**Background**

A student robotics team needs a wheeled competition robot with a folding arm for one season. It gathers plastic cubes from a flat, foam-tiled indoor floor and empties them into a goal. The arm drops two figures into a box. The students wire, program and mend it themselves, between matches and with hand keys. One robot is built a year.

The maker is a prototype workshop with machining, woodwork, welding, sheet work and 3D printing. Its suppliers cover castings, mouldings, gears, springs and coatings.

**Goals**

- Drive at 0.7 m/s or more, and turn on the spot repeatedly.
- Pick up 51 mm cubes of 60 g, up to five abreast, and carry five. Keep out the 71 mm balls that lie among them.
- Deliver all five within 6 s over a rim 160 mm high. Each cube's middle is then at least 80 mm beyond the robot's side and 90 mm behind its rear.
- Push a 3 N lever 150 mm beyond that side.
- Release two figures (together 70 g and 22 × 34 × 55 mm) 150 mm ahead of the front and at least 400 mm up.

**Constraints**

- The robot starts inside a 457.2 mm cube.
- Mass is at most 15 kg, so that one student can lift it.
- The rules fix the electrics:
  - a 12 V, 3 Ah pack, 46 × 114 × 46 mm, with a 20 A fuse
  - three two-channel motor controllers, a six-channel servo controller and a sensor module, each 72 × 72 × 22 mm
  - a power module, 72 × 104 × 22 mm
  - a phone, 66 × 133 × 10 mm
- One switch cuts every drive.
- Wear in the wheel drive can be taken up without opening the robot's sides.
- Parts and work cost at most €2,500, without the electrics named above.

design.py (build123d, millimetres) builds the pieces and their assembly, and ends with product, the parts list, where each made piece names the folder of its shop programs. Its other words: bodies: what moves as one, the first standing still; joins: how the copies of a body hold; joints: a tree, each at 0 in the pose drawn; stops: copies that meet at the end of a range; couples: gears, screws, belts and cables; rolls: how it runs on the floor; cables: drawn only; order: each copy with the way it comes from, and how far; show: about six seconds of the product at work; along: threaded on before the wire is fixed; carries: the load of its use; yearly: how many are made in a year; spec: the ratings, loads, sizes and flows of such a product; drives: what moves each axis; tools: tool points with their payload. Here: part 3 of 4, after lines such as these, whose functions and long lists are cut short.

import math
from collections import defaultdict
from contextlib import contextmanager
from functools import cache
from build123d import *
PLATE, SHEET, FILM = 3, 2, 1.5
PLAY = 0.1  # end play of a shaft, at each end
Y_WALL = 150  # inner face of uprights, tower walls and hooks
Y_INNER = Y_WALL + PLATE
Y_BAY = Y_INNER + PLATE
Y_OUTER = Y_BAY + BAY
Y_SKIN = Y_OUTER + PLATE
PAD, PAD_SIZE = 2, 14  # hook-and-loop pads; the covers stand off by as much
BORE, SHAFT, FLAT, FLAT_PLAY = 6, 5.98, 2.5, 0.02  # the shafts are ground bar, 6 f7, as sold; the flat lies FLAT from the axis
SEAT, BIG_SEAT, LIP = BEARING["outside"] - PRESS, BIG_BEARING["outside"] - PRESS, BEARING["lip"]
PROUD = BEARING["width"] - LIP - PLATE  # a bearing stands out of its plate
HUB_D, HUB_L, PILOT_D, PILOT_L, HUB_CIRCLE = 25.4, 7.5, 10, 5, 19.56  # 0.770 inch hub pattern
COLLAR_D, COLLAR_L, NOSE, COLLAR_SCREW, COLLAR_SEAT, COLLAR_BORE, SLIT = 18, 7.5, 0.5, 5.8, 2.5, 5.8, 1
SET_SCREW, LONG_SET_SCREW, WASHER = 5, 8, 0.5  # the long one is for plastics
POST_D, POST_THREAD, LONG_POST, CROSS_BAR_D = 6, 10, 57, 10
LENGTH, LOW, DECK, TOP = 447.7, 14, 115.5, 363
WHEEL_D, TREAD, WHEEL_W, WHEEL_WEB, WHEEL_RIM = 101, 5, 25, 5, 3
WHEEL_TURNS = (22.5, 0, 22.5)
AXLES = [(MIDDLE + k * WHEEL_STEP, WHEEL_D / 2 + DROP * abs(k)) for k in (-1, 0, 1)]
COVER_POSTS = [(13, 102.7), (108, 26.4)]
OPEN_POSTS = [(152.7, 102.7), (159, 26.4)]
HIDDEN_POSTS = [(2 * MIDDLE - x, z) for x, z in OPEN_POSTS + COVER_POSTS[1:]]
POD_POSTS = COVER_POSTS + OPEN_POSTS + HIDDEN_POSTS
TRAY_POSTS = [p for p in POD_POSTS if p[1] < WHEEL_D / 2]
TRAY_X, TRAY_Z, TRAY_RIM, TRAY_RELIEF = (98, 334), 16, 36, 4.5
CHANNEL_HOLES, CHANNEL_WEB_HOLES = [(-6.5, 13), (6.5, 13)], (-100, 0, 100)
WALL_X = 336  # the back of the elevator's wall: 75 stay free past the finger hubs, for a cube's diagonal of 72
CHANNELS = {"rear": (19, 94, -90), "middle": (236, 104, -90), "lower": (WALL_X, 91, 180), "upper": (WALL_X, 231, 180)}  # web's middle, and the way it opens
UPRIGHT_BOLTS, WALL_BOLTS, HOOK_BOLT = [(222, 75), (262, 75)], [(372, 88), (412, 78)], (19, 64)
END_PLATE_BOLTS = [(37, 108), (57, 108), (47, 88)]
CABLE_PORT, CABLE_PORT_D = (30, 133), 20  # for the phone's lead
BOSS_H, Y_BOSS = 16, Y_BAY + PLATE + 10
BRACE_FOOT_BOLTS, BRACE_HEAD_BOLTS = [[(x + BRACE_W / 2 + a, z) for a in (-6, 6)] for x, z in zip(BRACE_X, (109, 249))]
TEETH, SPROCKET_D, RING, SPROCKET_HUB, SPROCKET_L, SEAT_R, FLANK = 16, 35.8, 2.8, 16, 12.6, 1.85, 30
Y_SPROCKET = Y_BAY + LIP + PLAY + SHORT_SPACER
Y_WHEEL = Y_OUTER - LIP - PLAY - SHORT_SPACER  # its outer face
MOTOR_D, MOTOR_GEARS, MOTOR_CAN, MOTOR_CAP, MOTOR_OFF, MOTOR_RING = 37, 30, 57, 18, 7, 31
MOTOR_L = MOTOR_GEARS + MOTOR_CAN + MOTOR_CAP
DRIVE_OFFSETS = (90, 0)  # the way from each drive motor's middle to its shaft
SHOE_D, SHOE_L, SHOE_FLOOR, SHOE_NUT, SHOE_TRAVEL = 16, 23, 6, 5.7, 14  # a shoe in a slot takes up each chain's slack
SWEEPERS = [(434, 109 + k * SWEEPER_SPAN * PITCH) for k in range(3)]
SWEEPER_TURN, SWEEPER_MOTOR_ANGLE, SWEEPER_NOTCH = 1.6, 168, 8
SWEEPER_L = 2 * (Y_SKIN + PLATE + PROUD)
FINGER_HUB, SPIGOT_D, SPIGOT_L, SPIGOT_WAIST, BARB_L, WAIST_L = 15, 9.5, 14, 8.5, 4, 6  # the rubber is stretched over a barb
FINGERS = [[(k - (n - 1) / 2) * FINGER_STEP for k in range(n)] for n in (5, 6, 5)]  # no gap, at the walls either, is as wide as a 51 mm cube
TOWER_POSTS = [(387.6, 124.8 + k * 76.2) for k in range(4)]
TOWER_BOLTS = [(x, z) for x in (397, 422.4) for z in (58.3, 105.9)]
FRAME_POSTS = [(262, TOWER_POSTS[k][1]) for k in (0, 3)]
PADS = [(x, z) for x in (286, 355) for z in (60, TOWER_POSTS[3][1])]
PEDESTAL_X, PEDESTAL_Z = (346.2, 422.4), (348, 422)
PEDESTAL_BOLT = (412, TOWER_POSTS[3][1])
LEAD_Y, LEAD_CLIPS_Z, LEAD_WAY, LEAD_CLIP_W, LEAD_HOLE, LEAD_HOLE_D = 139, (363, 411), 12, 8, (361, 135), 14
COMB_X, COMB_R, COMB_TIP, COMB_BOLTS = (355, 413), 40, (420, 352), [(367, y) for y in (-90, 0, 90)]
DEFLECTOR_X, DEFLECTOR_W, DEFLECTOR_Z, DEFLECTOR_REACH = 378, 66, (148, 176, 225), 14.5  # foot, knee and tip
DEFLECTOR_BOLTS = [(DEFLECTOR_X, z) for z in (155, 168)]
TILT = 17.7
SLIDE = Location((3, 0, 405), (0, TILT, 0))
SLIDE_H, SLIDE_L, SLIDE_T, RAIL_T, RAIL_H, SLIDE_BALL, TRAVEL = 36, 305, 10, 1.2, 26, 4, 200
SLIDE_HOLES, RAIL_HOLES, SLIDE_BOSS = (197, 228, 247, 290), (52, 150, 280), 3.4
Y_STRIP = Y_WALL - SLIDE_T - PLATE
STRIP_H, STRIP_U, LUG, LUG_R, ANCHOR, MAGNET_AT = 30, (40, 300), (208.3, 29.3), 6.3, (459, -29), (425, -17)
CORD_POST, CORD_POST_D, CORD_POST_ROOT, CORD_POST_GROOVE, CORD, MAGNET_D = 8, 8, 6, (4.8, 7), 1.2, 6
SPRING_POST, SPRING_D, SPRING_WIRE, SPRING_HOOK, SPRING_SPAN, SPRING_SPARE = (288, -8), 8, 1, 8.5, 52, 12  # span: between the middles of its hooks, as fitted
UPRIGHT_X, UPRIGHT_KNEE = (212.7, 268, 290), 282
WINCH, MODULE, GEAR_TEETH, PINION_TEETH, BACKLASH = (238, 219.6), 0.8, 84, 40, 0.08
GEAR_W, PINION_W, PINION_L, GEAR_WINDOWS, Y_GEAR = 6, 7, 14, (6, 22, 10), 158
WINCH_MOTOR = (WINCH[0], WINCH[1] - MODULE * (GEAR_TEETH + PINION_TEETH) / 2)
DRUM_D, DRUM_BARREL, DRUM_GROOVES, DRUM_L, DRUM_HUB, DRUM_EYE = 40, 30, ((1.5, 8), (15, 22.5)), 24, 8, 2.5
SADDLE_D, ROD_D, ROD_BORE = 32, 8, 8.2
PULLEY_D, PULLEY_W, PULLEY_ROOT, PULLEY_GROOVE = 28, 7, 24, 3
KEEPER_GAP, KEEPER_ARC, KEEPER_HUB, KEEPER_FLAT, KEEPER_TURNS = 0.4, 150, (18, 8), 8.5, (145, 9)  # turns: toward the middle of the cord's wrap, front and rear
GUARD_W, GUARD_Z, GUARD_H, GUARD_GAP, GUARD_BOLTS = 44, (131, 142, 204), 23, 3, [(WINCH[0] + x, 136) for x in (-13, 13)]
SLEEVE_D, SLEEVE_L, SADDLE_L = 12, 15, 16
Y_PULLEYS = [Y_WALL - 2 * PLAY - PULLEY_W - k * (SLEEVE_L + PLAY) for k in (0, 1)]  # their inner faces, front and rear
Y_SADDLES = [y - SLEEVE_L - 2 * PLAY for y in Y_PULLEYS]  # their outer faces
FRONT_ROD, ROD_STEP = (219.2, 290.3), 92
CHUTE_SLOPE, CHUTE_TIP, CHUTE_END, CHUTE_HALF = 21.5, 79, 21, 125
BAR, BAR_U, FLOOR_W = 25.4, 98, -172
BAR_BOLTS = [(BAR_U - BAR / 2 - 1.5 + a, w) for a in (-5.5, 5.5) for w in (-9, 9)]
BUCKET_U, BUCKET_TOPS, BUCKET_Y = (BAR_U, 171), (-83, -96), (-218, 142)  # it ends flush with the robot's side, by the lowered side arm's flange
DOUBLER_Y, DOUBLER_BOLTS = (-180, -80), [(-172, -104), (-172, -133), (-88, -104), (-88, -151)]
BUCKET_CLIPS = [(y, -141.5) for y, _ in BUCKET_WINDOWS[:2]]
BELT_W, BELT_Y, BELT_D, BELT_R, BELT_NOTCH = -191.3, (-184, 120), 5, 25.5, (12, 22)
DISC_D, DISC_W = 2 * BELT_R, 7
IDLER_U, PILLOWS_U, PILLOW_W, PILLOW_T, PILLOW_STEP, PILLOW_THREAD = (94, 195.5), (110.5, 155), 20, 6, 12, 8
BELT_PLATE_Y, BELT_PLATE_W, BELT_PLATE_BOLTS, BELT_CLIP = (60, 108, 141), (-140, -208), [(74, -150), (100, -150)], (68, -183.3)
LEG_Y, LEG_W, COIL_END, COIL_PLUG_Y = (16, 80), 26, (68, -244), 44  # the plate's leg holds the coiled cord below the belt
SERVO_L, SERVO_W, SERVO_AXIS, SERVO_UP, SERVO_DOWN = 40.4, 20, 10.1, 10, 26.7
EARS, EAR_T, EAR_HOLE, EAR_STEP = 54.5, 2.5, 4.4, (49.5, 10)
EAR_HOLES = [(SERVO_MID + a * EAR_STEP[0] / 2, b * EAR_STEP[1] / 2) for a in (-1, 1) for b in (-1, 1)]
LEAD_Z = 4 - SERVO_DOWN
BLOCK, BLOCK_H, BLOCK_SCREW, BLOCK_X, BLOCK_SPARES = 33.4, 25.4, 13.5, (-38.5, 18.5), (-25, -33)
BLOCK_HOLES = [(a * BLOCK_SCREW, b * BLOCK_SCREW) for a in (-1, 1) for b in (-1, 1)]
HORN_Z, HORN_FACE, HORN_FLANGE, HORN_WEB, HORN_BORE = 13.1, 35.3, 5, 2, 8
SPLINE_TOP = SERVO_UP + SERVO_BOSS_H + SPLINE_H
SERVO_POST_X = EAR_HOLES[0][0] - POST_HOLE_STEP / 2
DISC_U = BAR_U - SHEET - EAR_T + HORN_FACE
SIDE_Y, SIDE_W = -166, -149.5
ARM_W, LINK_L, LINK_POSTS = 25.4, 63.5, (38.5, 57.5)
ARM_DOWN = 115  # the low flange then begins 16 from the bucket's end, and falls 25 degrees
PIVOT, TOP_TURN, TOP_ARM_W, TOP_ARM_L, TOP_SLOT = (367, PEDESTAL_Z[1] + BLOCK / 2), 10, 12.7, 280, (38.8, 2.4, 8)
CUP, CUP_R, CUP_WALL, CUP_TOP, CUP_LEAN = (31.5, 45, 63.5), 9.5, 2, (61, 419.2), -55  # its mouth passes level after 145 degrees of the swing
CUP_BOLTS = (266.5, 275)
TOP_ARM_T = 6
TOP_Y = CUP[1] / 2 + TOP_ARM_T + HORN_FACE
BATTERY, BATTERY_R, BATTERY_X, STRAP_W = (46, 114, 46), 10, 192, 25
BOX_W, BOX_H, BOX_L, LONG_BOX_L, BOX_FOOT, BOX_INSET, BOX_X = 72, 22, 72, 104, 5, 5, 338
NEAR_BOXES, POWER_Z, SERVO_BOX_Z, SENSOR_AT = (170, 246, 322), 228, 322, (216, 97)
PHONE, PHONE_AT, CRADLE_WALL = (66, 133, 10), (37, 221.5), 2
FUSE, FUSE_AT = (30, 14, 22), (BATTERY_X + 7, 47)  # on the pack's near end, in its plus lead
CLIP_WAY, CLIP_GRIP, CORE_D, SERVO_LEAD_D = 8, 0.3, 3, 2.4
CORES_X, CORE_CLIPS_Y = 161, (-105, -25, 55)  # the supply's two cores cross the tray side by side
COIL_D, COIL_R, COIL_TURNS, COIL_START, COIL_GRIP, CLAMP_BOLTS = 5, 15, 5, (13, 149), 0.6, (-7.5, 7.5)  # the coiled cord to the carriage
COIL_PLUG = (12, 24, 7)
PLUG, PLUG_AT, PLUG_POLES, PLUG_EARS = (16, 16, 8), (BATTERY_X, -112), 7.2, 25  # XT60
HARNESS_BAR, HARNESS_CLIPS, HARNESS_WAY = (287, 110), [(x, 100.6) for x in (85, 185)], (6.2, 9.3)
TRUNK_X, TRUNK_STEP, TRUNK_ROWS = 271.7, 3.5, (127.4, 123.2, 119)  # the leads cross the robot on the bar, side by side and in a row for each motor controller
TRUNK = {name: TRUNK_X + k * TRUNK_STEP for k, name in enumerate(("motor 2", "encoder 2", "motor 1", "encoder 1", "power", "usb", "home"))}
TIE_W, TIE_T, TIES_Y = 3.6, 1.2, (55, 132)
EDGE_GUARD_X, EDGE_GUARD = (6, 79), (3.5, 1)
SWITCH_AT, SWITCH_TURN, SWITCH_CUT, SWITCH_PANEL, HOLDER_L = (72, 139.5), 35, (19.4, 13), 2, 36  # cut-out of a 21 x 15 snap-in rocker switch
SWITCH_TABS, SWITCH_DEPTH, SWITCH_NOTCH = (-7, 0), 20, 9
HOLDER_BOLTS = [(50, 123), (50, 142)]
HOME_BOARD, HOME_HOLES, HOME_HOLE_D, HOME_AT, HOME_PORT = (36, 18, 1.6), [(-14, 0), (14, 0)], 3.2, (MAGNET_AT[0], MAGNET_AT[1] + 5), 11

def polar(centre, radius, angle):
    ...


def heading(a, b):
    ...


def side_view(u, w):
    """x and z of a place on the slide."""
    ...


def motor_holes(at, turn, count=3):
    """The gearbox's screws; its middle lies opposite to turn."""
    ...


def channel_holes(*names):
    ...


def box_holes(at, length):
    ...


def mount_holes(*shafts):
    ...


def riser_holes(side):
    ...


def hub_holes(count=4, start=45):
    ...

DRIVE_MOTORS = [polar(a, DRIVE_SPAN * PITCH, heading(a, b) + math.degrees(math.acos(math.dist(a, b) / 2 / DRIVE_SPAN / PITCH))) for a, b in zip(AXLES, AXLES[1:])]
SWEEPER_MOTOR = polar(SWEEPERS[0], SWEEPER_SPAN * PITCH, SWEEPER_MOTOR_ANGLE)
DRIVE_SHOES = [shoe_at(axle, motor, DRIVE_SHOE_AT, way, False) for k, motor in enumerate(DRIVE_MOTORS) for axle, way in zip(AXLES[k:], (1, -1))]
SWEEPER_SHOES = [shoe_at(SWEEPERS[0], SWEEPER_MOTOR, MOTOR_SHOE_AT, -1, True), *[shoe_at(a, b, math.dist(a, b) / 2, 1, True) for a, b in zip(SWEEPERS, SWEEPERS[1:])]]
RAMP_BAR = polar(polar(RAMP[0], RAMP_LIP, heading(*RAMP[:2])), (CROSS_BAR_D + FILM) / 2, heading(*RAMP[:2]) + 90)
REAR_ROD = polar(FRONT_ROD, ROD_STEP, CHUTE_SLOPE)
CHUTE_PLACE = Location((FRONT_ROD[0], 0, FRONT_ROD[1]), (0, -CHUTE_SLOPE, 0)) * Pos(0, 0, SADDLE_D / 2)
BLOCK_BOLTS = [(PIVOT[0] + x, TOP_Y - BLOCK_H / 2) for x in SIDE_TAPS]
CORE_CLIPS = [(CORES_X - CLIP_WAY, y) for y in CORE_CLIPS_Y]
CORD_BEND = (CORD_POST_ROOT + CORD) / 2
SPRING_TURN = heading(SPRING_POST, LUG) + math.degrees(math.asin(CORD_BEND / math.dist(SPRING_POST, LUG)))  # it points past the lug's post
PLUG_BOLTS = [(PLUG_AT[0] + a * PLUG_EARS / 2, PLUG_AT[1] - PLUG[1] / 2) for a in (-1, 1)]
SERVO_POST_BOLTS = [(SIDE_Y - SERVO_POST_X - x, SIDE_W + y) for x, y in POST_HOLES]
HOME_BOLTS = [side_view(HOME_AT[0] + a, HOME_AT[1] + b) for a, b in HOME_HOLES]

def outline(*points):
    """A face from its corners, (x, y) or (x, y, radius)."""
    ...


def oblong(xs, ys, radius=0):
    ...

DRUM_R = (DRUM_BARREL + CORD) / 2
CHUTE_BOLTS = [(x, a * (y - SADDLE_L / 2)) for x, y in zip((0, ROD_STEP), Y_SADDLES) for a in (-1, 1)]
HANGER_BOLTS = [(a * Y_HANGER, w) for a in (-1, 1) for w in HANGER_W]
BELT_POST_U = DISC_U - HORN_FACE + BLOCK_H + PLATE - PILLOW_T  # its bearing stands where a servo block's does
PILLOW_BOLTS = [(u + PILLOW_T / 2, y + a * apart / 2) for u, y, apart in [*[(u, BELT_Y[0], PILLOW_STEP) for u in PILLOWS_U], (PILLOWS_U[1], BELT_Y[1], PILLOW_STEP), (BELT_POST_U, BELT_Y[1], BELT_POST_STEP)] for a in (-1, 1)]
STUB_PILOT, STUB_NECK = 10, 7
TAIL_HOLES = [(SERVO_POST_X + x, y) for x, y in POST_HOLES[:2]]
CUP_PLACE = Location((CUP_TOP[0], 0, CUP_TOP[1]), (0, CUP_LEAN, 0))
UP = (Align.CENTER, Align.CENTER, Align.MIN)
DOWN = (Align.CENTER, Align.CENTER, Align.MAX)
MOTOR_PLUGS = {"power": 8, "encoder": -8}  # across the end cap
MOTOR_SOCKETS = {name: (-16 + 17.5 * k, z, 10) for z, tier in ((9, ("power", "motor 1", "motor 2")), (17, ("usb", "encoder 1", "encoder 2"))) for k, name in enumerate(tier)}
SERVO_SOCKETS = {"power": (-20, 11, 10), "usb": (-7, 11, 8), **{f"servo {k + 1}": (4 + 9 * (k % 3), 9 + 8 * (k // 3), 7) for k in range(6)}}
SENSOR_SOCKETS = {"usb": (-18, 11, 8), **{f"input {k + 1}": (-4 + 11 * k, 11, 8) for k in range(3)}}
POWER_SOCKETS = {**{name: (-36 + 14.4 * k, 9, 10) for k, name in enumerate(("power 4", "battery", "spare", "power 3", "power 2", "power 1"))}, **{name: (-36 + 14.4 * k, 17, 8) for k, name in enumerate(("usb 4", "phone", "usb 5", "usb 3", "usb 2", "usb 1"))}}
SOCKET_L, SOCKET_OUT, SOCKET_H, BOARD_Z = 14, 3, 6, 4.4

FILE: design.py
def make_main_switch():
    with BuildPart() as switch:
        Box(19, 12.8, 12.5, align=DOWN)
        with BuildSketch(Plane.XZ):
            for a in (-1, 1):
                add(oblong((a * 7.6, a * 9.5), (-11, 0)))
        extrude(amount=3.5, both=True, mode=Mode.SUBTRACT)
        with BuildSketch(Plane.XZ):
            for a in (-1, 1):
                add(outline((a * 8.7, -11), (a * 9.5, -11), (a * 10.2, -SWITCH_PANEL), (a * 9.4, -SWITCH_PANEL)))  # clips
        extrude(amount=3, both=True)
        Box(21, 15, 2, align=UP)
        with BuildSketch(Plane.XZ):
            add(outline((-8.3, 2), (8.3, 2), (8.3, 5.1), (0, 3.1), (-8.3, 3)))
        extrude(amount=5, both=True)
        with Locations(*[(x, 0) for x in SWITCH_TABS]):
            Box(0.8, 4.8, SWITCH_DEPTH, align=DOWN)  # tabs
    return switch.part


def make_pad():
    with BuildPart() as pad:
        Box(2 * PAD_SIZE, PAD_SIZE, PAD, align=UP)
    return pad.part


def make_magnet():
    with BuildPart() as magnet:
        Cylinder(MAGNET_D / 2, 3, align=UP)
    return magnet.part


# ---------------------------------------------------------------- where the copies go, in the order of assembly

PLACES, BODIES, JOINS, JOINTS, COUPLES, STEPS = defaultdict(list), defaultdict(list), [], [], [], [[]]
SIDES = {-1: "near", 1: "far"}
X, Y, Z = Vector(1, 0, 0), Vector(0, 1, 0), Vector(0, 0, 1)
U, W = SLIDE.x_axis.direction, SLIDE.z_axis.direction
SCREWS = {"Button screw": ("button", "ISO7380"), "Cap screw": ("cap", "ISO4762"), "Pan screw": ("pan", "ISO7045"), "Countersunk screw": ("sunk", "ISO10642")}


def across(at, y, way, turn=0):
    """A place in the side view whose z points along y (way 1) or against it, and whose x is turned up by turn."""
    x, z = polar((0, 0), 1, turn)
    return Plane((at[0], y, at[1]), x_dir=(x, 0, z), z_dir=Y * way).location


def on_slide(u, y, w, z_dir, x_dir):
    return Plane((SLIDE * Pos(u, y, w)).position, x_dir=x_dir, z_dir=z_dir).location


def standing(side, y, thickness=PLATE):
    """The place of a side plate whose inner face is y from the middle."""
    return across((0, 0), side * y + thickness * (side > 0), -1)


def axis(place):
    return place.z_axis.direction


def copy(piece, place, body):
    PLACES[piece].append(place)
    BODIES[body].append(name := f"{piece}-{len(PLACES[piece])}")
    return name


def step(names, way, travel):
    STEPS[-1].append({"put": names, "from": tuple(way), "travel": travel} if STEPS[-1] else {"put": names})


def threaded_in(name):
    """A chain, belt or strap is led round open, and then closed by its link, weld or hooks."""
    STEPS[-1].append({"put": [name], "in_place": "threaded"})
    return name


def put(piece, place, way=None, body="chassis", travel=40):
    """One copy, or a list of them; they come along their own z unless way says otherwise."""
    places = place if isinstance(place, list) else [place]
    names = [copy(piece, p, body) for p in places]
    step(names, way or axis(places[0]), travel)
    return names if isinstance(place, list) else names[0]


@contextmanager
def group(name, way, travel=40, path=None):
    STEPS.append([])
    yield
    built = STEPS.pop()
    first = not [s for s in STEPS[-1] if "put" in s]
    STEPS[-1] += [{"group": name, "steps": built}, {"put": ["@" + name], **({} if first else {"path": [tuple(p) for p in path]} if path else {"from": tuple(way), "travel": travel})}]


def screws(length, places, body="chassis", grip=None, kind="Button screw", then=()):
    """Screws whose heads bear at the places; with a grip, lock nuts as well. then: the rest of their way out of a closed corner."""
    names = put(f"{kind} M3x{length}", places, body=body, travel=length + 4)
    if then:
        STEPS[-1][-1] = {"put": names, "path": [tuple(move) for move in (axis(places[0]) * (length + 4), *then)]}
    if grip:
        put("Lock nut M3", [p * Location((0, 0, -grip), (180, 0, 0)) for p in places], body=body, travel=length - grip + 2)
    return names


def washers(places, body):
    """Gives the places for the screws' heads."""
    put("Washer M3", places, body=body)
    return [place * Pos(0, 0, WASHER) for place in places]


def cable_clip(place, thickness, body="chassis", piece="Cable clip", **how):
    """place: on the face that it is screwed to, y out of that face, z along the leads. Gives the middle of its way."""
    put(piece, place, place.y_axis.direction, body, 20)
    screws(10, [place * Location((0, -thickness, 0), (90, 0, 0))], body, thickness + 2, **how)
    return place * Pos(CLIP_WAY, SERVO_LEAD_D / 2, 0)


def cord_clamp(place, thickness, body="chassis"):
    """place: as for a clip, but under the cord. Gives the middle of its way."""
    put("Cord clamp", place, place.y_axis.direction, body, 20)
    screws(10, [place * Location((x, -thickness, 0), (90, 0, 0)) for x in CLAMP_BOLTS], body, thickness + SHEET)
    return place * Pos(0, COIL_D / 2, 0)


def side_screws(length, spots, y, way, **how):
    return screws(length, [across(spot, y, way) for spot in spots], **how)


def set_screw(place, z, body, tip=FLAT, length=SET_SCREW):
    return put(f"Set screw M4x{length}", place * Location((tip + length, 0, z), (0, 90, 0)), body=body, travel=20)


def hinge(name, place, on="chassis", **more):
    JOINTS.append({"name": name, "type": "hinge", "on": on, "moves": name, "at": tuple(place.position), "axis": tuple(axis(place)), **more})


def bearing(place, seat, shaft_body, body="chassis", kind="Bearing"):
    rings = [copy(f"{kind} outer ring", place, body), copy(f"{kind} inner ring", place, shaft_body)]
    step(rings, axis(place), 10)
    JOINS.append([rings[0], seat, "press"])


def gear_motor(at, y, side, body, offset, turn):
    """A motor inside a plate, with its shaft outward; its gearbox lies opposite to offset."""
    unit = [copy("Gear motor 40", across(at, side * y, side, offset), "chassis"), copy("Motor shaft 40", across(at, side * y, side, turn), body)]
    step(unit, Y * -side, 40)
    side_screws(6, motor_holes(at, offset), side * (y + PLATE), side)
    hinge(body, across(at, side * y, 1))
    MOTORS[body] = unit, across(at, side * y, side, offset)


def put_sprocket(at, y, side, rows, body, turn=0, travel=40, way=None):
    """rows: "inner", "outer" or "both" of the two chain planes that begin y from the middle."""
    place = across(at, side * (y + SPROCKET_L), -side, turn) if rows == "outer" else across(at, side * y, side, turn)
    name = put("Twin sprocket" if rows == "both" else "Sprocket", place, way or Y * side, body, travel)
    set_screw(place, SPROCKET_L / 2, body)
    SPROCKETS[body] = name


def put_chain(piece, a, b, y, side, row, follower, driver, way=-1):
    y += RING / 2 if row == "inner" else SPROCKET_L - RING / 2
    name = threaded_in(copy(piece, across(a, side * y, way, heading(a, b)), "chassis"))
    COUPLES.append({"follows": follower, "drive": driver, "between": [SPROCKETS[follower], SPROCKETS[driver]], "belt": name})


def chain_shoes(shoes, y, side):
    """Outside the plate whose outer face is y from the middle; they are set from inside the robot."""
    places = [across(spot, side * y, side) for spot, _ in shoes]
    put("Chain shoe", places)
    put("Lock nut M3", [place * Pos(0, 0, SHOE_FLOOR) for place in places], travel=SHOE_L)
    screws(14, washers([across(spot, side * (y - PLATE), -side) for spot, _ in shoes], "chassis"))


def put_collar(place, way, body, travel=40):
    name = put("Collar", place, way, body, travel)
    screws(8, [place * Location((COLLAR_SCREW, -COLLAR_SEAT, COLLAR_L / 2), (90, 0, 0))], body, kind="Cap screw")
    return name


def on_hub(place, piece, thickness, body, flip=False):
    """A hub at place, and a wheel, gear or disc screwed on its pilot."""
    put("Hub", place, body=body)
    face = place * Pos(0, 0, HUB_L + thickness)
    name = put(piece, face * Rot(180, 0, 0) if flip else place * Pos(0, 0, HUB_L), axis(place), body)
    screws(12, [face * Pos(*spot) for spot in hub_holes()], body, kind="Countersunk screw")
    return name


def servo(kind, base, body, moving, turn, way):
    unit = [copy(f"{kind} case", base, body), copy(f"{kind} output", base * Rot(0, 0, turn), moving)]
    step(unit, way, 40)
    SERVOS[moving] = unit, base


def put_hub_shaft(base, moving, turn):
    put("Hub shaft", base * Location((0, 0, HORN_Z), (0, 0, turn)), body=moving)


def horn_screw(base, moving):
    screws(6, [base * Pos(0, 0, SPLINE_TOP + HORN_WEB)], moving, kind="Pan screw")

def servo_block(base, body, moving, turn, post=False):
    top = BLOCK_H + PLATE
    put("Side servo plate" if post else "Servo plate", base * Pos(0, 0, -PLATE), body=body)
    servo("Servo", base, body, moving, turn, axis(base))
    ears = washers([base * Pos(*spot, EAR_T) for spot in EAR_HOLES], body)
    if post:
        put("Servo post", base * Pos(SERVO_POST_X, 0, -SERVO_DOWN), -axis(base), body)
        screws(12, ears[:2], body)
        screws(10, [base * Pos(*spot) for spot in TAIL_HOLES], body)
    screws(12, ears[2 * post:], body, grip=WASHER + EAR_T + PLATE)
    for a in (0, 180):
        put("Block side", base * Rot(0, 0, a) * Location((0, BLOCK / 2, 0), (90, 0, 0)), axis(base), body)
    screws(6, [base * Location((*spot, -PLATE), (180, 0, 0)) for spot in BLOCK_HOLES], body, kind="Pan screw")
    plate = put("Bearing plate", base * Pos(0, 0, BLOCK_H), body=body)
    screws(6, [base * Pos(*spot, top) for spot in BLOCK_HOLES], body, kind="Pan screw")
    bearing(base * Pos(0, 0, top), plate, moving, body, "Block bearing")
    put_hub_shaft(base, moving, turn)
    horn_screw(base, moving)
    return base * Location((0, 0, HORN_FACE), (0, 0, turn))


def module(kind, place):
    step([copy(f"{kind} case", place, "chassis"), copy(f"{kind} board", place, "chassis")], axis(place), 40)
    MODULES[kind].append(place)


MOTORS, SERVOS, SPROCKETS, MODULES, TREADS, CLIPS, SPRINGS = {}, {}, {}, defaultdict(list), {}, {}, {}
WHEELS = {side: [f"{name} {place} wheel" for place in ("rear", "middle", "front")] for side, name in SIDES.items()}
ROTORS = {side: [f"{name} {place} rotor" for place in ("rear", "front")] for side, name in SIDES.items()}
SWEEPER_BODIES = ["low sweeper", "middle sweeper", "top sweeper"]


def cord_spring(side, post):
    """One hook goes on the post, the other takes the pull-in cord."""
    (du, dw), y = polar((0, 0), 1, SPRING_TURN), side * (Y_STRIP - sum(CORD_POST_GROOVE) / 2)
    place = on_slide(SPRING_POST[0], y, SPRING_POST[1], U * du + W * dw, W * du - U * dw)
    name = copy("Cord spring", place, "carriage")
    STEPS[-1].append({"put": [name], "path": [tuple(axis(place) * -SPRING_HOOK / 2), tuple(place.x_axis.direction * 10), tuple(Y * -20 * side)]})
    JOINS.append([name, post, "linked"])
    SPRINGS[side] = name, place


def side_frame(side):
    name, out, inward = SIDES[side].capitalize(), Y * side, Y * -side
    inner = put("Inner plate", standing(side, Y_INNER))
    for at, body in zip(AXLES, WHEELS[side]):
        bearing(across(at, side * Y_BAY, side), inner, body)
    put("Harness guide", Pos(0, side * (Y_INNER + PLATE / 2), 0), travel=20)
    put("Hook", standing(side, Y_WALL), inward)
    side_screws(12, [HOOK_BOLT], side * Y_BAY, side, grip=2 * PLATE)
    plate = put(f"{name} upright", standing(side, Y_WALL), inward)
    side_screws(12, UPRIGHT_BOLTS, side * Y_BAY, side, grip=2 * PLATE)
    put(f"{name} tower wall", standing(side, Y_WALL), inward)
    side_screws(12, WALL_BOLTS, side * Y_WALL, -side, grip=2 * PLATE)
    bearing(across(WINCH, side * Y_WALL, -side), plate, "winch")
    put("Riser clip", [Plane((x, side * Y_INNER, z), x_dir=X, z_dir=Z * side).location for x, z in riser_holes(side)], out)
    side_screws(6, riser_holes(side), side * (Y_INNER + PLATE), side)
    posts = [p for p in POD_POSTS if p not in TRAY_POSTS]
    put("Pod standoff", [across(p, side * Y_BAY, side) for p in posts])
    side_screws(8, posts, side * Y_INNER, -side)
    put("Long standoff", [across(p, side * Y_INNER, side) for p in TOWER_POSTS[:3] + FRAME_POSTS])
    side_screws(8, TOWER_POSTS[:3] + FRAME_POSTS, side * Y_WALL, -side)
    put("Deflector", Location((DEFLECTOR_X, side * Y_WALL, 0), (0, 0, 90 + 90 * side)), inward)
    side_screws(5, DEFLECTOR_BOLTS, side * (Y_WALL - FILM), -side)
    for at, body, offset in zip(DRIVE_MOTORS, ROTORS[side], DRIVE_OFFSETS):
        gear_motor(at, Y_INNER, side, body, offset, 0)
    chain_shoes(DRIVE_SHOES, Y_BAY, side)
    if side > 0:
        gear_motor(WINCH_MOTOR, Y_WALL, side, "winch rotor", 90, 90 + 180 / PINION_TEETH)
        gear_motor(SWEEPER_MOTOR, Y_WALL, side, "sweeper rotor", 0, SWEEPER_TURN)
        put_sprocket(SWEEPER_MOTOR, Y_SPROCKET, side, "inner", "sweeper rotor", SWEEPER_TURN)
        chain_shoes(SWEEPER_SHOES, Y_INNER, side)
        for x, z in HARNESS_CLIPS:
            cable_clip(Plane((x, Y_INNER, z), x_dir=Z, z_dir=X).location, PLATE, piece="Harness clip")
        end = put("End plate", standing(side, Y_BAY), out)
        side_screws(12, END_PLATE_BOLTS, Y_BAY + PLATE, 1, grip=2 * PLATE)
        JOINS.append([put("Grommet", across(CABLE_PORT, Y_BAY + PLATE, 1), travel=10), end, "snap"])
        CLIPS["chassis"] = cord_clamp(Plane((COIL_START[0], Y_BAY, COIL_START[1]), x_dir=X, z_dir=-Z).location, PLATE)
        JOINS.append([put("Edge guard", Pos(EDGE_GUARD_X[0], Y_INNER, DECK), inward, travel=10), inner, "glue"])
        JOINS.append([end, put("Phone cradle", across(PHONE_AT, Y_BAY + PLATE, 1, 180)), "glue"])
        holder = put("Switch holder", across((0, 0), Y_BAY + PLATE + HOLDER_L, -1), out)
        put("Tapping screw", [across(p, Y_BAY, -1) for p in HOLDER_BOLTS])
        JOINS.append([put("Main switch", across(SWITCH_AT, Y_BAY + PLATE + HOLDER_L, 1, SWITCH_TURN)), holder, "snap"])
    else:
        put("Cover spacer", [across(p, -Y_WALL, 1) for p in HOME_BOLTS])
        put("Home board", on_slide(HOME_AT[0], PAD - Y_WALL, HOME_AT[1], Y, U))
        side_screws(8, HOME_BOLTS, PAD + HOME_BOARD[2] - Y_WALL, 1)
    with group(f"{SIDES[side]} slide", inward):
        place = on_slide(0, side * Y_WALL, 0, inward, U)
        step([copy("Slide rail", place, "chassis"), copy("Slide runner", place, "carriage")], inward, 40)
        with group(f"{SIDES[side]} strip", inward):
            strip = put(f"{name} carriage strip", on_slide(0, side * Y_STRIP + PLATE * (side > 0), 0, -Y, U), body="carriage")
            put("Cord post", on_slide(ANCHOR[0], side * (Y_STRIP + PLATE), ANCHOR[1], out, U), body="carriage")
            screws(10, washers([on_slide(ANCHOR[0], side * Y_STRIP, ANCHOR[1], inward, U)], "carriage"), "carriage")
            for (u, w), kind in ((LUG, "Button screw"), (SPRING_POST, "Countersunk screw")):
                post = put("Cord post", on_slide(u, side * Y_STRIP, w, inward, U), body="carriage")
                screws(10, [on_slide(u, side * (Y_STRIP + PLATE), w, out, U)], "carriage", kind=kind)
            put(f"{name} hanging bar", SLIDE * Location((BAR_U, side * Y_STRIP, 0), (0, 0, 135 + 45 * side)), inward, "carriage")
            screws(12, [on_slide(u, side * (Y_STRIP + PLATE), w, out, U) for u, w in BAR_BOLTS], "carriage", 2 * PLATE, "Countersunk screw")
            if side < 0:
                JOINS.append([put("Magnet", on_slide(MAGNET_AT[0], -Y_STRIP, MAGNET_AT[1], out, U), inward, "carriage"), strip, "glue"])
        screws(6, [on_slide(u, side * Y_STRIP, 0, inward, U) for u in RAIL_HOLES], "carriage")
        cord_spring(side, post)
    side_screws(6, [side_view(u, 0) for u in SLIDE_HOLES[1:]], side * Y_INNER, side)


def channel(name, way, travel):
    x, z, opens = CHANNELS[name]
    dx, dz = polar((0, 0), 1, opens)
    with group(f"{name} channel", way, travel):
        piece = put("Cross channel", Plane((x, 0, z), x_dir=(-dz, 0, dx), z_dir=(dx, 0, dz)).location)
        for side in SIDES:
            JOINS.extend([nut, piece, "press"] for nut in put("Clinch nut M3", [across(p, side * (Y_WALL - SHEET), -side) for p in channel_holes(name)], travel=4))


def fasten(member, side):
    """Screws a cross member to one side frame."""
    if member in ("rear", "middle", "lower"):
        side_screws(10, channel_holes(member), side * Y_BAY, side)
    elif member == "upper":
        side_screws(8, channel_holes(member), side * Y_INNER, side, kind="Countersunk screw")
    elif member == "bars":
        side_screws(10, [RAMP_BAR, HARNESS_BAR], side * Y_BAY, side)
    elif member == "rods":
        side_screws(12, [FRONT_ROD, REAR_ROD], side * Y_INNER, side, kind="Countersunk screw")
    else:
        put("Pod standoff", [across(p, side * Y_BAY, side) for p in TRAY_POSTS])
        side_screws(10, TRAY_POSTS, side * (Y_INNER - FILM), -side, then=(Z * 20, X * -340))


def tray():
    with group("tray", -Y, 320):
        floor = TRAY_Z + FILM
        below = lambda spots: [Location((*spot, TRAY_Z), (180, 0, 0)) for spot in spots]
        pan = put("Tray", Location())
        module("Sensor module", Location((*SENSOR_AT, floor), (0, 0, 180)))
        screws(12, below(box_holes(SENSOR_AT, BOX_L)[1:3]), grip=FILM + BOX_FOOT)
        for x, y in CORE_CLIPS:
            cable_clip(Plane((x, y, floor), x_dir=X, z_dir=-Y).location, FILM, piece="Core clip")
        step([copy(f"Battery {half}", Pos(*PLUG_AT, floor), "chassis") for half in ("socket", "plug")], Z, 40)
        screws(10, below(PLUG_BOLTS), grip=FILM + 2)
        pads = put("Hook-and-loop pad", [Pos(BATTERY_X, a * BATTERY[1] / 3, floor) for a in (-1, 1)])
        battery = copy("Battery", Pos(BATTERY_X, 0, floor + PAD), "chassis")
        step([battery, fuse := copy("Fuse holder", across(FUSE_AT, -BATTERY[1] / 2, -1), "chassis")], Z, 40)
        JOINS.append([fuse, battery, "glue"])  # it comes stuck to the pack's sleeve
        JOINS.extend([pad, other, "glue"] for pad in pads for other in (pan, battery))  # each half of a pad is stuck on, and they part at the hooks
        JOINS.append([threaded_in(copy("Battery strap", Pos(BATTERY_X, 0, floor), "chassis")), battery, "tie"])


def chute():
    with group("chute", -Y, 320):
        put("Chute", CHUTE_PLACE)
        for rod, bolts, name, y_saddle, y_pulley, turn in zip((FRONT_ROD, REAR_ROD), (CHUTE_BOLTS[:2], CHUTE_BOLTS[2:]), ("out", "in"), Y_SADDLES, Y_PULLEYS, KEEPER_TURNS):
            saddles = [across(rod, side * y_saddle, -side, 90 + CHUTE_SLOPE) for side in SIDES]
            put("Saddle", saddles, -axis(CHUTE_PLACE))
            screws(12, [CHUTE_PLACE * Pos(*spot, PLATE) for spot in bolts], kind="Countersunk screw")
            put("Front rod" if name == "out" else "Rear rod", across(rod, -Y_WALL, 1), -Y, travel=320)
            for side, saddle in zip(SIDES, saddles):
                set_screw(saddle * Rot(0, 0, 180), SADDLE_L / 2, "chassis", ROD_D / 2, LONG_SET_SCREW)
                keeper, pulley = across(rod, side * (y_saddle + PLAY), side, turn), across(rod, side * y_pulley, side)
                radial = keeper * Location((0, 0, KEEPER_HUB[1] / 2), (0, 90, 0))
                with group(f"{SIDES[side]} {name} keeper", Y * side, 50):
                    JOINS.append([put("Cord keeper", keeper), put("Insert M3", radial * Pos(0, 0, KEEPER_FLAT), travel=8), "press"])
                screws(6, [radial * Pos(0, 0, ROD_D / 2 + 6)])  # its tip bears on the rod
                put("Cord pulley", pulley, body=f"{SIDES[side]} {name} pulley")
                hinge(f"{SIDES[side]} {name} pulley", pulley * Pos(0, 0, PULLEY_W / 2))
                if name == "in":
                    put("Sleeve", pulley * Pos(0, 0, PULLEY_W + PLAY))


def cross_members():
    """Each is screwed to the far frame before the next comes."""
    for name in ("rear", "middle"):
        channel(name, -Y, 320)
        fasten(name, 1)
    tray()
    fasten("tray", 1)
    put("Cross bar", [across(p, -Y_INNER, 1) for p in (RAMP_BAR, HARNESS_BAR)], -Y, travel=320)
    fasten("bars", 1)
    with group("elevator", -Y, 320):
        put("Elevator wall", Location())
        for name in ("lower", "upper"):
            channel(name, -X, 40)
            screws(8, [Location((WALL_X + FILM, y, CHANNELS[name][1]), (0, 90, 0)) for y in CHANNEL_WEB_HOLES], grip=FILM + SHEET)
    for name in ("lower", "upper"):
        fasten(name, 1)
    with group("winch shaft", -Y, 320):
        put("Winch shaft", across(WINCH, -Y_INNER - PROUD, 1), body="winch")
        for side in SIDES:
            place = across(WINCH, side * (Y_WALL - LIP - PLAY), -side)
            put("Drum", place, Y * side, "winch", 70)
            set_screw(place, DRUM_L + DRUM_HUB / 2, "winch")
        hinge("winch", across(WINCH, 0, 1))
    winch_gears()
    chute()
    fasten("rods", 1)


def drive_side(side):
    out = Y * side
    for at, body in zip(DRIVE_MOTORS, ROTORS[side]):
        put_sprocket(at, Y_SPROCKET, side, "both", body)
    for at, body, rows, turn in zip(AXLES, WHEELS[side], ("inner", "both", "outer"), WHEEL_TURNS):
        with group(body, out, 70):
            place = across(at, side * (Y_WHEEL - WHEEL_WEB - HUB_L), side, turn)
            wheel = on_hub(place, "Wheel", WHEEL_WEB, body, flip=True)
            TREADS[body] = put("Tread", across(at, side * (Y_WHEEL - WHEEL_W), side, turn), body=body)
            JOINS.append([TREADS[body], wheel, "glue"])
            put("Axle", across(at, side * (Y_INNER - PROUD), side, turn), -out, body, 70)
            set_screw(place, HUB_L / 2, body)
            put_sprocket(at, Y_SPROCKET, side, rows, body, turn, way=-out)
            put("Short spacer", across(at, side * Y_SPROCKET, -side), body=body)
            put("Short spacer", across(at, side * Y_WHEEL, side), body=body)
        hinge(body, across(at, side * (Y_WHEEL - WHEEL_W / 2), 1))
    (rear, middle, front), (first, second) = WHEELS[side], ROTORS[side]
    put_chain("Drive chain", AXLES[1], DRIVE_MOTORS[0], Y_SPROCKET, side, "outer", first, middle, 1)
    put_chain("Drive chain", AXLES[0], DRIVE_MOTORS[0], Y_SPROCKET, side, "inner", rear, first)
    put_chain("Drive chain", AXLES[1], DRIVE_MOTORS[1], Y_SPROCKET, side, "inner", second, middle)
    put_chain("Drive chain", AXLES[2], DRIVE_MOTORS[1], Y_SPROCKET, side, "outer", front, second, 1)


def finger_station(at, y, body):
    middle = across(at, y, 1, SWEEPER_TURN) * Rot(90, 0, 0)
    hub = put("Finger hub", middle * Pos(0, 0, -SPIGOT_L - FINGER_HUB / 2), Y, body, SWEEPER_L / 2 - y + 10)
    set_screw(middle, 0, body)
    for end in (0, 180):
        JOINS.append([put("Finger", middle * Rot(end, 0, 0) * Pos(0, 0, FINGER_HUB / 2), body=body, travel=SPIGOT_L + 6), hub, "press"])


def sweeper_ends(at, body, shaft, rows):
    for side in SIDES:
        with group(f"{SIDES[side]} mount of the {body}", Y * side, 70):
            bearing(across(at, side * Y_BAY, side), put("Sweeper mount", across(at, side * Y_INNER, side)), body)
    put("Short spacer", across(at, Y_SPROCKET, -1), Y, body, 70)
    put_sprocket(at, Y_SPROCKET, 1, rows, body, SWEEPER_TURN, 70)
    JOINS.append([put_collar(across(at, -(Y_BAY + LIP + PLAY + NOSE + COLLAR_L), 1, 180), -Y, body, 70), shaft, "clamp"])


def sweepers():
    """The low and the middle sweeper go in together, since the gates ride on both shafts."""
    for name, numbers, rows in (("lower sweepers", (0, 1), "both"), ("top sweeper", (2,), "inner")):
        with group(name, X, 100):
            shafts = [copy("Sweeper shaft", across(SWEEPERS[k], -SWEEPER_L / 2, 1, SWEEPER_TURN), SWEEPER_BODIES[k]) for k in numbers]
            step(shafts, Y, 0)
            for y, k in sorted((y, k) for k in numbers for y in FINGERS[k]):
                gate = lambda side: put("Ball gate", across(SWEEPERS[0], y, side, 90), Y, travel=SWEEPER_L / 2 - y + 20)
                if k == 1 and y > 0:
                    gate(1)
                finger_station(SWEEPERS[k], y, SWEEPER_BODIES[k])
                if k == 1 and y < 0:
                    gate(-1)
            for k, shaft in zip(numbers, shafts):
                sweeper_ends(SWEEPERS[k], SWEEPER_BODIES[k], shaft, rows)
        for k in numbers:
            for side in SIDES:
                side_screws(6, mount_holes(SWEEPERS[k]), side * Y_WALL, -side)
            hinge(SWEEPER_BODIES[k], across(SWEEPERS[k], 0, 1))
    low, middle, top = SWEEPER_BODIES
    put_chain("Motor chain", SWEEPERS[0], SWEEPER_MOTOR, Y_SPROCKET, 1, "inner", "sweeper rotor", low)
    put_chain("Sweeper chain", SWEEPERS[0], SWEEPERS[1], Y_SPROCKET, 1, "outer", middle, low)
    put_chain("Sweeper chain", SWEEPERS[1], SWEEPERS[2], Y_SPROCKET, 1, "inner", top, middle)


def winch_gears():
    place = across(WINCH_MOTOR, Y_GEAR - (PINION_W - GEAR_W) / 2, 1, 90 + 180 / PINION_TEETH)
    pinion = put("Pinion", place, body="winch rotor")
    set_screw(place, (PINION_W + PINION_L) / 2, "winch rotor")
    place = across(WINCH, Y_GEAR + GEAR_W + HUB_L, -1)
    with group("winch gear", Y):
        gear = on_hub(place, "Gear", GEAR_W, "winch")
    set_screw(place, HUB_L / 2, "winch")
    put("Gear guard", across((0, 0), Y_INNER + GUARD_H, -1), Y)
    put("Countersunk screw M3x6", [across(p, Y_INNER + PLATE, 1) for p in GUARD_BOLTS], travel=GUARD_H + 6)
    COUPLES.append({"follows": "winch", "drive": "slide", "ratio": math.degrees(1 / DRUM_R), "cable": True})
    COUPLES.append({"follows": "winch rotor", "drive": "winch", "ratio": -GEAR_TEETH / PINION_TEETH, "between": [pinion, gear]})


def pedestal():
    top = PEDESTAL_Z[1]
    with group("pedestal", Z, 130):
        hood = put("Pedestal", Location())
        JOINS.append([put("Small grommet", Pos(*LEAD_HOLE, top)), hood, "snap"])
        JOINS.extend([nut, hood, "press"] for nut in put("Clinch nut M3", [Pos(*spot, top) for spot in COMB_BOLTS]))
        put("Comb", Location(), -Z, travel=90)
        screws(6, [Location((*spot, top - 2 * SHEET), (180, 0, 0)) for spot in COMB_BOLTS])
        put("Lead clip", [Pos(PEDESTAL_X[0] + SHEET, LEAD_Y, z) for z in LEAD_CLIPS_Z], X, travel=10)
        put("Tapping screw", [Location((PEDESTAL_X[0], LEAD_Y, z), (0, -90, 0)) for z in LEAD_CLIPS_Z], travel=14)
        with group("top servo block", Z):
            base = across(PIVOT, TOP_Y, -1, 180)
            hub = servo_block(base, "chassis", "top arm", TOP_TURN)
        screws(5, [Location((*spot, top - SHEET), (180, 0, 0)) for spot in BLOCK_BOLTS])
        with group("top arm", -Y):
            put("Top arm", hub, body="top arm")
            put("Cup", CUP_PLACE, -Y, "top arm")
            screws(14, [hub * Location((x, 0, 0), (180, 0, 0)) for x in CUP_BOLTS], "top arm", TOP_ARM_T + CUP_WALL)
            STEPS[-1][-1] = {"put": STEPS[-1][-1]["put"], "path": [tuple(Y * -8), tuple(axis(CUP_PLACE) * 80)]}  # the nuts come in by the cup's mouth
        screws(10, [hub * Pos(*spot, TOP_ARM_T) for spot in hub_holes(2, 0)], "top arm")
        hinge("top arm", across(PIVOT, TOP_Y - HORN_FACE, 1), range=[0, 180])
    for side in SIDES:
        put("Long standoff", across(TOWER_POSTS[3], side * Y_INNER, side))
        for spot, grip in ((TOWER_POSTS[3], None), (PEDESTAL_BOLT, SHEET + PLATE)):
            side_screws(10, [spot], side * (Y_WALL - SHEET), -side, grip=grip, then=(Z * -30, X * 90))


def bucket():
    left, right = BUCKET_U
    with group("bucket", None, path=[U * 8, Y * -380]):
        put("Bucket", SLIDE, body="carriage")
        with group("side servo block", U):
            base = on_slide(right + PLATE + SERVO_DOWN, SIDE_Y, SIDE_W, U, -Y)
            hub = servo_block(base, "carriage", "side arm", -90, post=True)
            put("Doubler", on_slide(right, 0, 0, U, Y), -U, "carriage")
            screws(10, [on_slide(right, y, w, -U, Y) for y, w in SERVO_POST_BOLTS], "carriage", kind="Countersunk screw")
        screws(6, [on_slide(right - PLATE, y, w, -U, Y) for y, w in DOUBLER_BOLTS], "carriage", kind="Countersunk screw")
        CLIPS["bucket"] = [cable_clip(on_slide(right, y, w, -Y, -W), PLATE, "carriage", kind="Countersunk screw") for y, w in BUCKET_CLIPS]
        with group("side arm", W, 80):
            put("Link plate", hub, body="side arm")
            put("Long standoff", [hub * Location((x, 0, 0), (180, 0, 0)) for x in LINK_POSTS], body="side arm")
            screws(8, [hub * Pos(x, 0, PLATE) for x in LINK_POSTS], "side arm")
            arm = hub * Location((0, 0, -LONG_POST), (180, 0, 0))
            put("Side arm", arm, body="side arm")
            screws(12, [arm * Pos(x, 0, PLATE) for x in LINK_POSTS], "side arm", kind="Countersunk screw")
        screws(8, [hub * Pos(*spot, PLATE) for spot in hub_holes()], "side arm")
        hinge("side arm", hub, "carriage", range=[0, ARM_DOWN + 5])
        with group("belt drive", -W, 70):
            base = on_slide(left - SHEET - EAR_T, BELT_Y[1], BELT_W, U, Y)
            plate = put("Belt servo plate", base * Pos(0, 0, EAR_T), body="carriage")
            servo("Belt servo", base, "carriage", "belt", 0, -U)
            screws(10, washers([base * Location((*spot, 0), (180, 0, 0)) for spot in EAR_HOLES], "carriage"), "carriage", WASHER + EAR_T + SHEET)
            CLIPS["belt"] = cable_clip(on_slide(left - SHEET, *BELT_CLIP, -Y, W), SHEET, "carriage")
            CLIPS["carriage"] = cord_clamp(on_slide(left, *COIL_END, Y, W), SHEET, "carriage")
            pad = put("Hook-and-loop pad", on_slide(left, COIL_PLUG_Y - COIL_PLUG[1] / 2, COIL_END[1], U, Y), body="carriage")
            step([copy(f"Cord {half}", on_slide(left + PAD, COIL_PLUG_Y, COIL_END[1], U, -W), "carriage") for half in ("socket", "plug")], U, 20)
            JOINS.extend([pad, other, "glue"] for other in (plate, "Cord socket-1"))  # each half of the pad is stuck on
            with group("belt hub", U):
                bearing(base * Pos(0, 0, BLOCK_H + PLATE), put("Belt post", on_slide(BELT_POST_U, BELT_Y[1], BELT_W, U, Y), body="carriage"), "belt", "carriage", "Block bearing")
                put_hub_shaft(base, "belt", 0)
            horn_screw(base, "belt")
            driver = put("Belt disc", base * Pos(0, 0, HORN_FACE), body="belt")
            screws(12, [base * Pos(*spot, HORN_FACE + DISC_W) for spot in hub_holes()], "belt", kind="Countersunk screw")
            put("Stub shaft", base * Pos(0, 0, HORN_FACE - STUB_PILOT), body="belt")
            with group("outer belt post", U):
                post = on_slide(PILLOWS_U[1], BELT_Y[1], BELT_W, U, Y)
                bearing(post * Pos(0, 0, PILLOW_T), put("Pillow post", post, body="carriage"), "belt", "carriage")
            hinge("belt", base * Pos(0, 0, HORN_FACE), "carriage")
        screws(10, [on_slide(left + PLATE, y, w, U, Y) for y, w in BELT_PLATE_BOLTS], "carriage", PLATE + SHEET, "Countersunk screw")
        with group("belt idler", -W):
            at = lambda u, way=1, x_dir=Y: on_slide(u, BELT_Y[0], BELT_W, U * way, x_dir)
            idler = on_hub(at(DISC_U - HUB_L), "Belt disc", DISC_W, "idler")
            shaft = put("Idler shaft", at(IDLER_U[0]), body="idler", travel=110)
            set_screw(at(DISC_U - HUB_L), HUB_L / 2, "idler")
            for u, way in zip(PILLOWS_U, (-1, 1)):
                face = u + PILLOW_T * (way > 0)
                with group(f"pillow post {u}", U * way, 50):
                    bearing(at(face, way), put("Pillow post", at(u), body="carriage"), "idler", "carriage")
                JOINS.append([put_collar(at(face + way * (LIP + PLAY + NOSE + COLLAR_L), -way, -W), U * way, "idler"), shaft, "clamp"])
            hinge("idler", at(DISC_U), "carriage")
        screws(10, [on_slide(u, y, FLOOR_W + PLATE, W, U) for u, y in PILLOW_BOLTS], "carriage", kind="Countersunk screw")
        threaded_in(copy("Round belt", at(DISC_U + DISC_W / 2), "carriage"))
        COUPLES.append({"follows": "idler", "drive": "belt", "between": [idler, driver], "belt": "Round belt-1"})
    screws(12, [on_slide(left + PLATE, y, w, U, Y) for y, w in HANGER_BOLTS], "carriage", 2 * PLATE, "Countersunk screw")


def controls():
    for kind, z, length, side in [("Power module", POWER_Z, LONG_BOX_L, 1), ("Servo controller", SERVO_BOX_Z, BOX_L, 1), *[("Motor controller", z, BOX_L, -1) for z in NEAR_BOXES]]:
        module(kind, across((BOX_X, z), side * Y_INNER, side))
        side_screws(8, box_holes((BOX_X, z), length)[1:3], side * (Y_INNER + BOX_FOOT), side)
    put("Phone brace", Location(), Y)
    put("Tapping screw", [across(p, Y_BOSS + SHEET, 1) for p in BRACE_HEAD_BOLTS])
    JOINS.append([put("Phone", across(PHONE_AT, Y_BAY + PLATE + CRADLE_WALL, 1, 180), Z, travel=150), "Phone cradle-1", "rests"])
    JOINS.append([put("Phone strap", PLACES["Phone cradle"][0], Z), "Phone cradle-1", "glue"])  # it hooks onto two patches that are stuck on
    for side, piece in zip(SIDES, ("Wide cable tie", "Cable tie")):
        JOINS.extend([threaded_in(copy(piece, Pos(0, side * y, 0), "chassis")), "Cross bar-2", "tie"] for y in TIES_Y)


def skin(side):
    out, name = Y * side, SIDES[side]
    with group(f"{name} outer plate", out):
        outer = put("Outer plate", standing(side, Y_OUTER))
        for at, body in zip(AXLES, WHEELS[side]):
            bearing(across(at, side * Y_OUTER, -side), outer, body)
    side_screws(8, OPEN_POSTS + HIDDEN_POSTS, side * Y_SKIN, side)
    if side > 0:
        side_screws(10, BRACE_FOOT_BOLTS, Y_SKIN, 1, grip=PLATE + SHEET)
    frame = put("Panel frame", standing(side, Y_OUTER), out)
    side_screws(8, FRAME_POSTS, side * Y_SKIN, side)
    with group(f"{name} tower plate", out):
        tower = put("Tower plate", standing(side, Y_SKIN))
        for at, body in zip(SWEEPERS, SWEEPER_BODIES):
            bearing(across(at, side * Y_SKIN, -side), tower, body)
    side_screws(6, TOWER_BOLTS, side * (Y_SKIN + PLATE), side)
    side_screws(12, TOWER_POSTS, side * (Y_SKIN + PLATE), side)
    put("Cover spacer", [across(p, side * Y_SKIN, side) for p in COVER_POSTS])
    put(f"{name.capitalize()} end cover", standing(side, Y_SKIN + PAD, SHEET), out)
    side_screws(12, COVER_POSTS, side * (Y_SKIN + PAD + SHEET), side)
    pads = put("Hook-and-loop pad", [across(p, side * Y_SKIN, side) for p in PADS])
    panel = put("Tall panel", standing(side, Y_SKIN + PAD, SHEET), out)
    for pad, (_, z) in zip(pads, PADS):
        JOINS.extend([[pad, outer if z < DECK else frame, "glue"], [pad, panel, "glue"]])  # each half of a pad is stuck on, and they part at the hooks


BODIES["chassis"] = []
JOINTS.append({"name": "slide", "type": "slide", "on": "chassis", "moves": "carriage", "at": tuple((SLIDE * Pos(SLIDE_L / 2, 0, 0)).position), "axis": tuple(-U), "range": [0, TRAVEL]})
with group("far frame", None):
    side_frame(1)
cross_members()
with group("near frame", -Y, 130):
    side_frame(-1)
for each in (*CHANNELS, "tray", "bars", "rods"):
    fasten(each, -1)
for each in SIDES:
    drive_side(each)
sweepers()
pedestal()
bucket()
controls()
for each in SIDES:
    skin(each)

# ---------------------------------------------------------------- cords and harness

# Diameter and sheath: 14 AWG single cores, 2 x 16 AWG, 4 x 26 AWG, USB, 3 x 22 AWG
PLUS, MINUS, POWER, SIGNAL, USB, SERVO_LEAD = (CORE_D, "red plastic"), (CORE_D, "black plastic"), (4, "black rubber"), (3, "grey plastic"), (3, "black plastic"), (SERVO_LEAD_D, "black plastic")
BEND = 3.25  # radius, in diameters
CONTROLLED = (("sweeper rotor", "winch rotor"), ROTORS[1], ROTORS[-1])  # by the motor controllers, from the lowest up
NEAR_OUT, FAR_OUT = (0, 13, 18), (0, 5, 10)  # the leads of each row pass so far outside their sockets
SOCKETS = {"Power module": POWER_SOCKETS, "Motor controller": MOTOR_SOCKETS, "Servo controller": SERVO_SOCKETS, "Sensor module": SENSOR_SOCKETS}
CABLES, o = [], None


def run(start, *moves):
    """Corners of a cable's way."""
    corners = [Vector(start)]
    for move in moves:
        corners.append(Vector(*[old if new is o else new for old, new in zip(corners[-1], move)]))
    return corners


def lead(kind, one, other, body="chassis"):
    """A cable on body, from two runs that start at its terminals."""
    corners = one + other[::-1]
    ways = [(b - a).normalized() for a, b in zip(corners, corners[1:])]
    through = [(body, corners[0], ways[0])]
    for corner, before, after in zip(corners[1:], ways, ways[1:]):
        radius, half = BEND * kind[0], math.radians(before.get_angle(after)) / 2
        through.append((body, corner - before * radius * math.tan(half), before))
        if half > 0.4:
            through.append((body, corner + (after - before).normalized() * radius * (1 / math.cos(half) - 1), (before + after).normalized()))
        through.append((body, corner + after * radius * math.tan(half), after))
    draw(*kind, through + [(body, corners[-1], ways[-1])])


def draw(d, finish, through):
    apart = [point for point, last in zip(through, [None] + through) if last is None or (point[1] - last[1]).length > 0.5]
    CABLES.append({"d": d, "finish": finish, "through": [[body, [round(v, 2) for v in at], [round(v, 3) for v in way]] for body, at, way in apart]})


def socket(kind, name, number=0):
    y, z, _ = SOCKETS[kind][name]
    return (MODULES[kind][number] * Pos(-BOX_W / 2 - SOCKET_OUT, y, z)).position


def plug(rotor, name):
    return (MOTORS[rotor][1] * Pos(-MOTOR_OFF, MOTOR_PLUGS[name], -MOTOR_L - 5)).position


def servo_lead(joint):
    return (SERVOS[joint][1] * Pos(SERVO_AXIS - 0.5, 0, LEAD_Z)).position


def on_carriage(start, *moves):
    """A run whose moves are u, y and w."""
    return [(SLIDE * Pos(p)).position for p in run((SLIDE.inverse() * Pos(start)).position, *moves)]


def cord(side, y, post, pulley, way, turns, eye):
    """From a post on the carriage over the top of a pulley (way 1: anticlockwise), then the other way round the drum.
    Its eye lies at a flange, eye along the drum, and its turns are laid away from that flange."""
    def spot(centre, radius, angle, turn, out=y):
        (x, z), (dx, dz) = polar(centre, radius, angle), polar((0, 0), turn, angle + 90)
        return Vector(x, side * out, z), Vector(dx, 0, dz)

    r, tied, round_post = (PULLEY_ROOT + CORD) / 2, side_view(*post), post == LUG
    lands = heading(pulley, tied) + way * math.degrees(math.acos((r - CORD_BEND * round_post) / math.dist(pulley, tied)))
    leaves = lands + way * ((way * (heading(pulley, WINCH) - lands) - math.degrees(math.acos((r + DRUM_R) / math.dist(pulley, WINCH)))) % 360)
    if round_post:  # from a spliced eye on the spring's hook, round the lug's post
        spring, meets = SPRINGS[side][1], SPRING_TURN - TILT + 90
        through = [("carriage", (spring * Pos(0, 0, SPRING_SPAN + SPRING_D / 2)).position, axis(spring))]
        through += [("carriage", *spot(tied, CORD_BEND, meets + (lands - meets) * k / 4, way)) for k in range(5)]
    else:  # from a spliced eye round the tail's post
        along = spot(pulley, r, lands, way)[1]
        through = [("carriage", Vector(tied[0], side * (Y_STRIP + PLATE + sum(CORD_POST_GROOVE) / 2), tied[1]) + along * CORD_POST_ROOT / 2, along)]
    through += [("chassis", *spot(pulley, r, lands + (leaves - lands) * k / 6, way)) for k in range(7)]
    wound, y_eye = way * leaves % 360 + 360 * turns, Y_WALL - LIP - PLAY - eye
    count, laid = math.ceil(wound / 45), way * CORD * wound / 360
    through += [("winch" if k == count else "chassis", *spot(WINCH, DRUM_R, leaves + 180 - way * wound * k / count, -way, y_eye - laid * (1 - k / count))) for k in range(count + 1)]
    draw(CORD, "white plastic", through)


def check_cord(side):
    """The pull-in cord's tail goes on beside the spring to its post, SPRING_SPARE longer than the spring: it takes the winch's pull at a stop."""
    place, r, bow = SPRINGS[side][1], SPRING_D / 2, 1.35 * SPRING_SPARE
    up = -place.x_axis.direction
    at = lambda along, aside: place.position + axis(place) * along - up * aside
    draw(CORD, "white plastic", [("carriage", at(SPRING_SPAN + r, 0), -up), ("carriage", at(SPRING_SPAN / 2 + r, bow), -axis(place)), ("carriage", at(0, r), (up - axis(place)).normalized())])


def to_trunk(start, column, out, row, aside=None):
    """From a socket back to its column, outward past the leads below it, and down to its row; aside: a column that it takes below the winch gear."""
    outward = [(o, start.Y + math.copysign(out, start.Y), start.Z - 22)] * (out > 0)
    return run(start, (TRUNK[column], o, o), *outward, *([(o, o, 180), (TRUNK[aside], o, 145)] if aside else []), (o, o, TRUNK_ROWS[row]))


def from_controller(number, name):
    return to_trunk(socket("Motor controller", name, number), name, NEAR_OUT[number], number)


def along_side(corners, layer, tier, *moves):
    """Goes on from the trunk's row, round the far upright and back along the inner plate through the harness clips."""
    y, z = Y_INNER - (layer + 0.5) * HARNESS_WAY[1] / 3, HARNESS_CLIPS[0][1] + CLIP_WAY + tier * HARNESS_WAY[0] / 4
    return corners[:-1] + run(corners[-1], (o, y - 14, o), (248, y - 5, z), (UPRIGHT_X[0] - 2, o, o), (197, y, o), *moves)


def motor_leads():
    """The leads of a row leave the trunk one after the other, the rearmost first."""
    for number, (rotors, first) in enumerate(zip(CONTROLLED, (5, 14, -30))):
        for k, name in enumerate(list(TRUNK)[:4]):
            kind, rotor = (POWER, SIGNAL)[k % 2], rotors[1 - k // 2]
            end, y = plug(rotor, ("power", "encoder")[k % 2]), first + 5 * k
            leave, reach = [(o, y, o)], [(o, y, o)]
            if rotor == "sweeper rotor":  # over the other leads
                leave = [(o, -35, o), (o, -5, end.Z + 12)]
            elif "rear" in rotor:  # over the middle channel
                reach += [(o, o, CHANNELS["middle"][1] + 2.5), (255, o, o)]
            elif "front" in rotor and kind is SIGNAL:  # round the bar
                reach += [(TRUNK_X + 1, o, 104)]
            one = from_controller(number, name)
            lead(kind, one[:-1] + run(one[-1], *leave), run(end, *reach))


def supply_leads():
    pole = lambda a, y: (BATTERY_X + a * PLUG_POLES / 2, y, TRAY_Z + FILM + PLUG[2] / 2)
    floor, end = TRAY_Z + FILM + CORE_D / 2, -BATTERY[1] / 2
    fuse = lambda a: (FUSE_AT[0] + a * FUSE[0] / 2, end - FUSE[2] / 2, FUSE_AT[1])
    tabs = [(across(SWITCH_AT, Y_BAY + PLATE + HOLDER_L, 1, SWITCH_TURN) * Pos(x, 0, -SWITCH_DEPTH)).position for x in SWITCH_TABS]
    y_clip, z_clip, y_guard = Y_INNER - HARNESS_WAY[1] / 6, HARNESS_CLIPS[0][1] + CLIP_WAY - HARNESS_WAY[0] / 4, Y_INNER - EDGE_GUARD[1] - CORE_D / 2 - PLAY
    minus, plus = [pole(a, PLUG_AT[1] + PLUG[1] / 2) for a in (-1, 1)]
    lead(PLUS, run((fuse(-1)[0] - FUSE[2] / 2, end, FUSE_AT[1]), (o, fuse(-1)[1], o)), run(fuse(-1)))
    lead(PLUS, run(fuse(1), (225, o, o), (o, o, plus[2])), run(plus, (o, -84, o)))
    lead(MINUS, run((minus[0], end, 28), (o, -70, o)), run(minus, (o, -90, o)))
    minus, plus = [pole(a, PLUG_AT[1] - PLUG[1]) for a in (-1, 1)]
    across_tray = [(o, -142, o), (CORES_X - CORE_D / 2, o, o), (o, -118, floor), (o, 72, o), (104, 110, 24), (o, 135, o)]
    lead(PLUS, run(plus, *across_tray, (o, y_clip, z_clip), (80, o, o), (57.5, y_guard - 1, o)), run(tabs[0], (o, y_guard - 1, o)))
    inlet = socket("Power module", "battery")
    lead(PLUS, run(tabs[1], (o, y_guard, o)), along_side(to_trunk(inlet - Z * 1.5, "power", 19, 1, "motor 2"), 0, 1, (90, o, o), (79, y_guard, o), (62, o, o)))
    across_tray = [(o, -139, o), (CORES_X + CORE_D / 2, o, o), (o, -118, floor), (o, 72, o), (o, 135, 24)]
    lead(MINUS, run(minus, *across_tray), along_side(to_trunk(inlet + Z * 1.5, "power", 23, 2, "motor 2"), 0, -1, (CORES_X + CORE_D / 2, o, o)))
    phone = (PHONE_AT[0], Y_BAY + PLATE + CRADLE_WALL + PHONE[2] / 2, PHONE_AT[1] - PHONE[1] / 2)
    usb = along_side(to_trunk(socket("Power module", "phone"), "usb", 20, 1, "encoder 2"), 1, 0, (76, o, o), (55, 146, 127), (CABLE_PORT[0], o, CABLE_PORT[1]))
    lead(USB, run(phone, (o, o, 150), (CABLE_PORT[0] + 2, 171, CABLE_PORT[1])), usb)
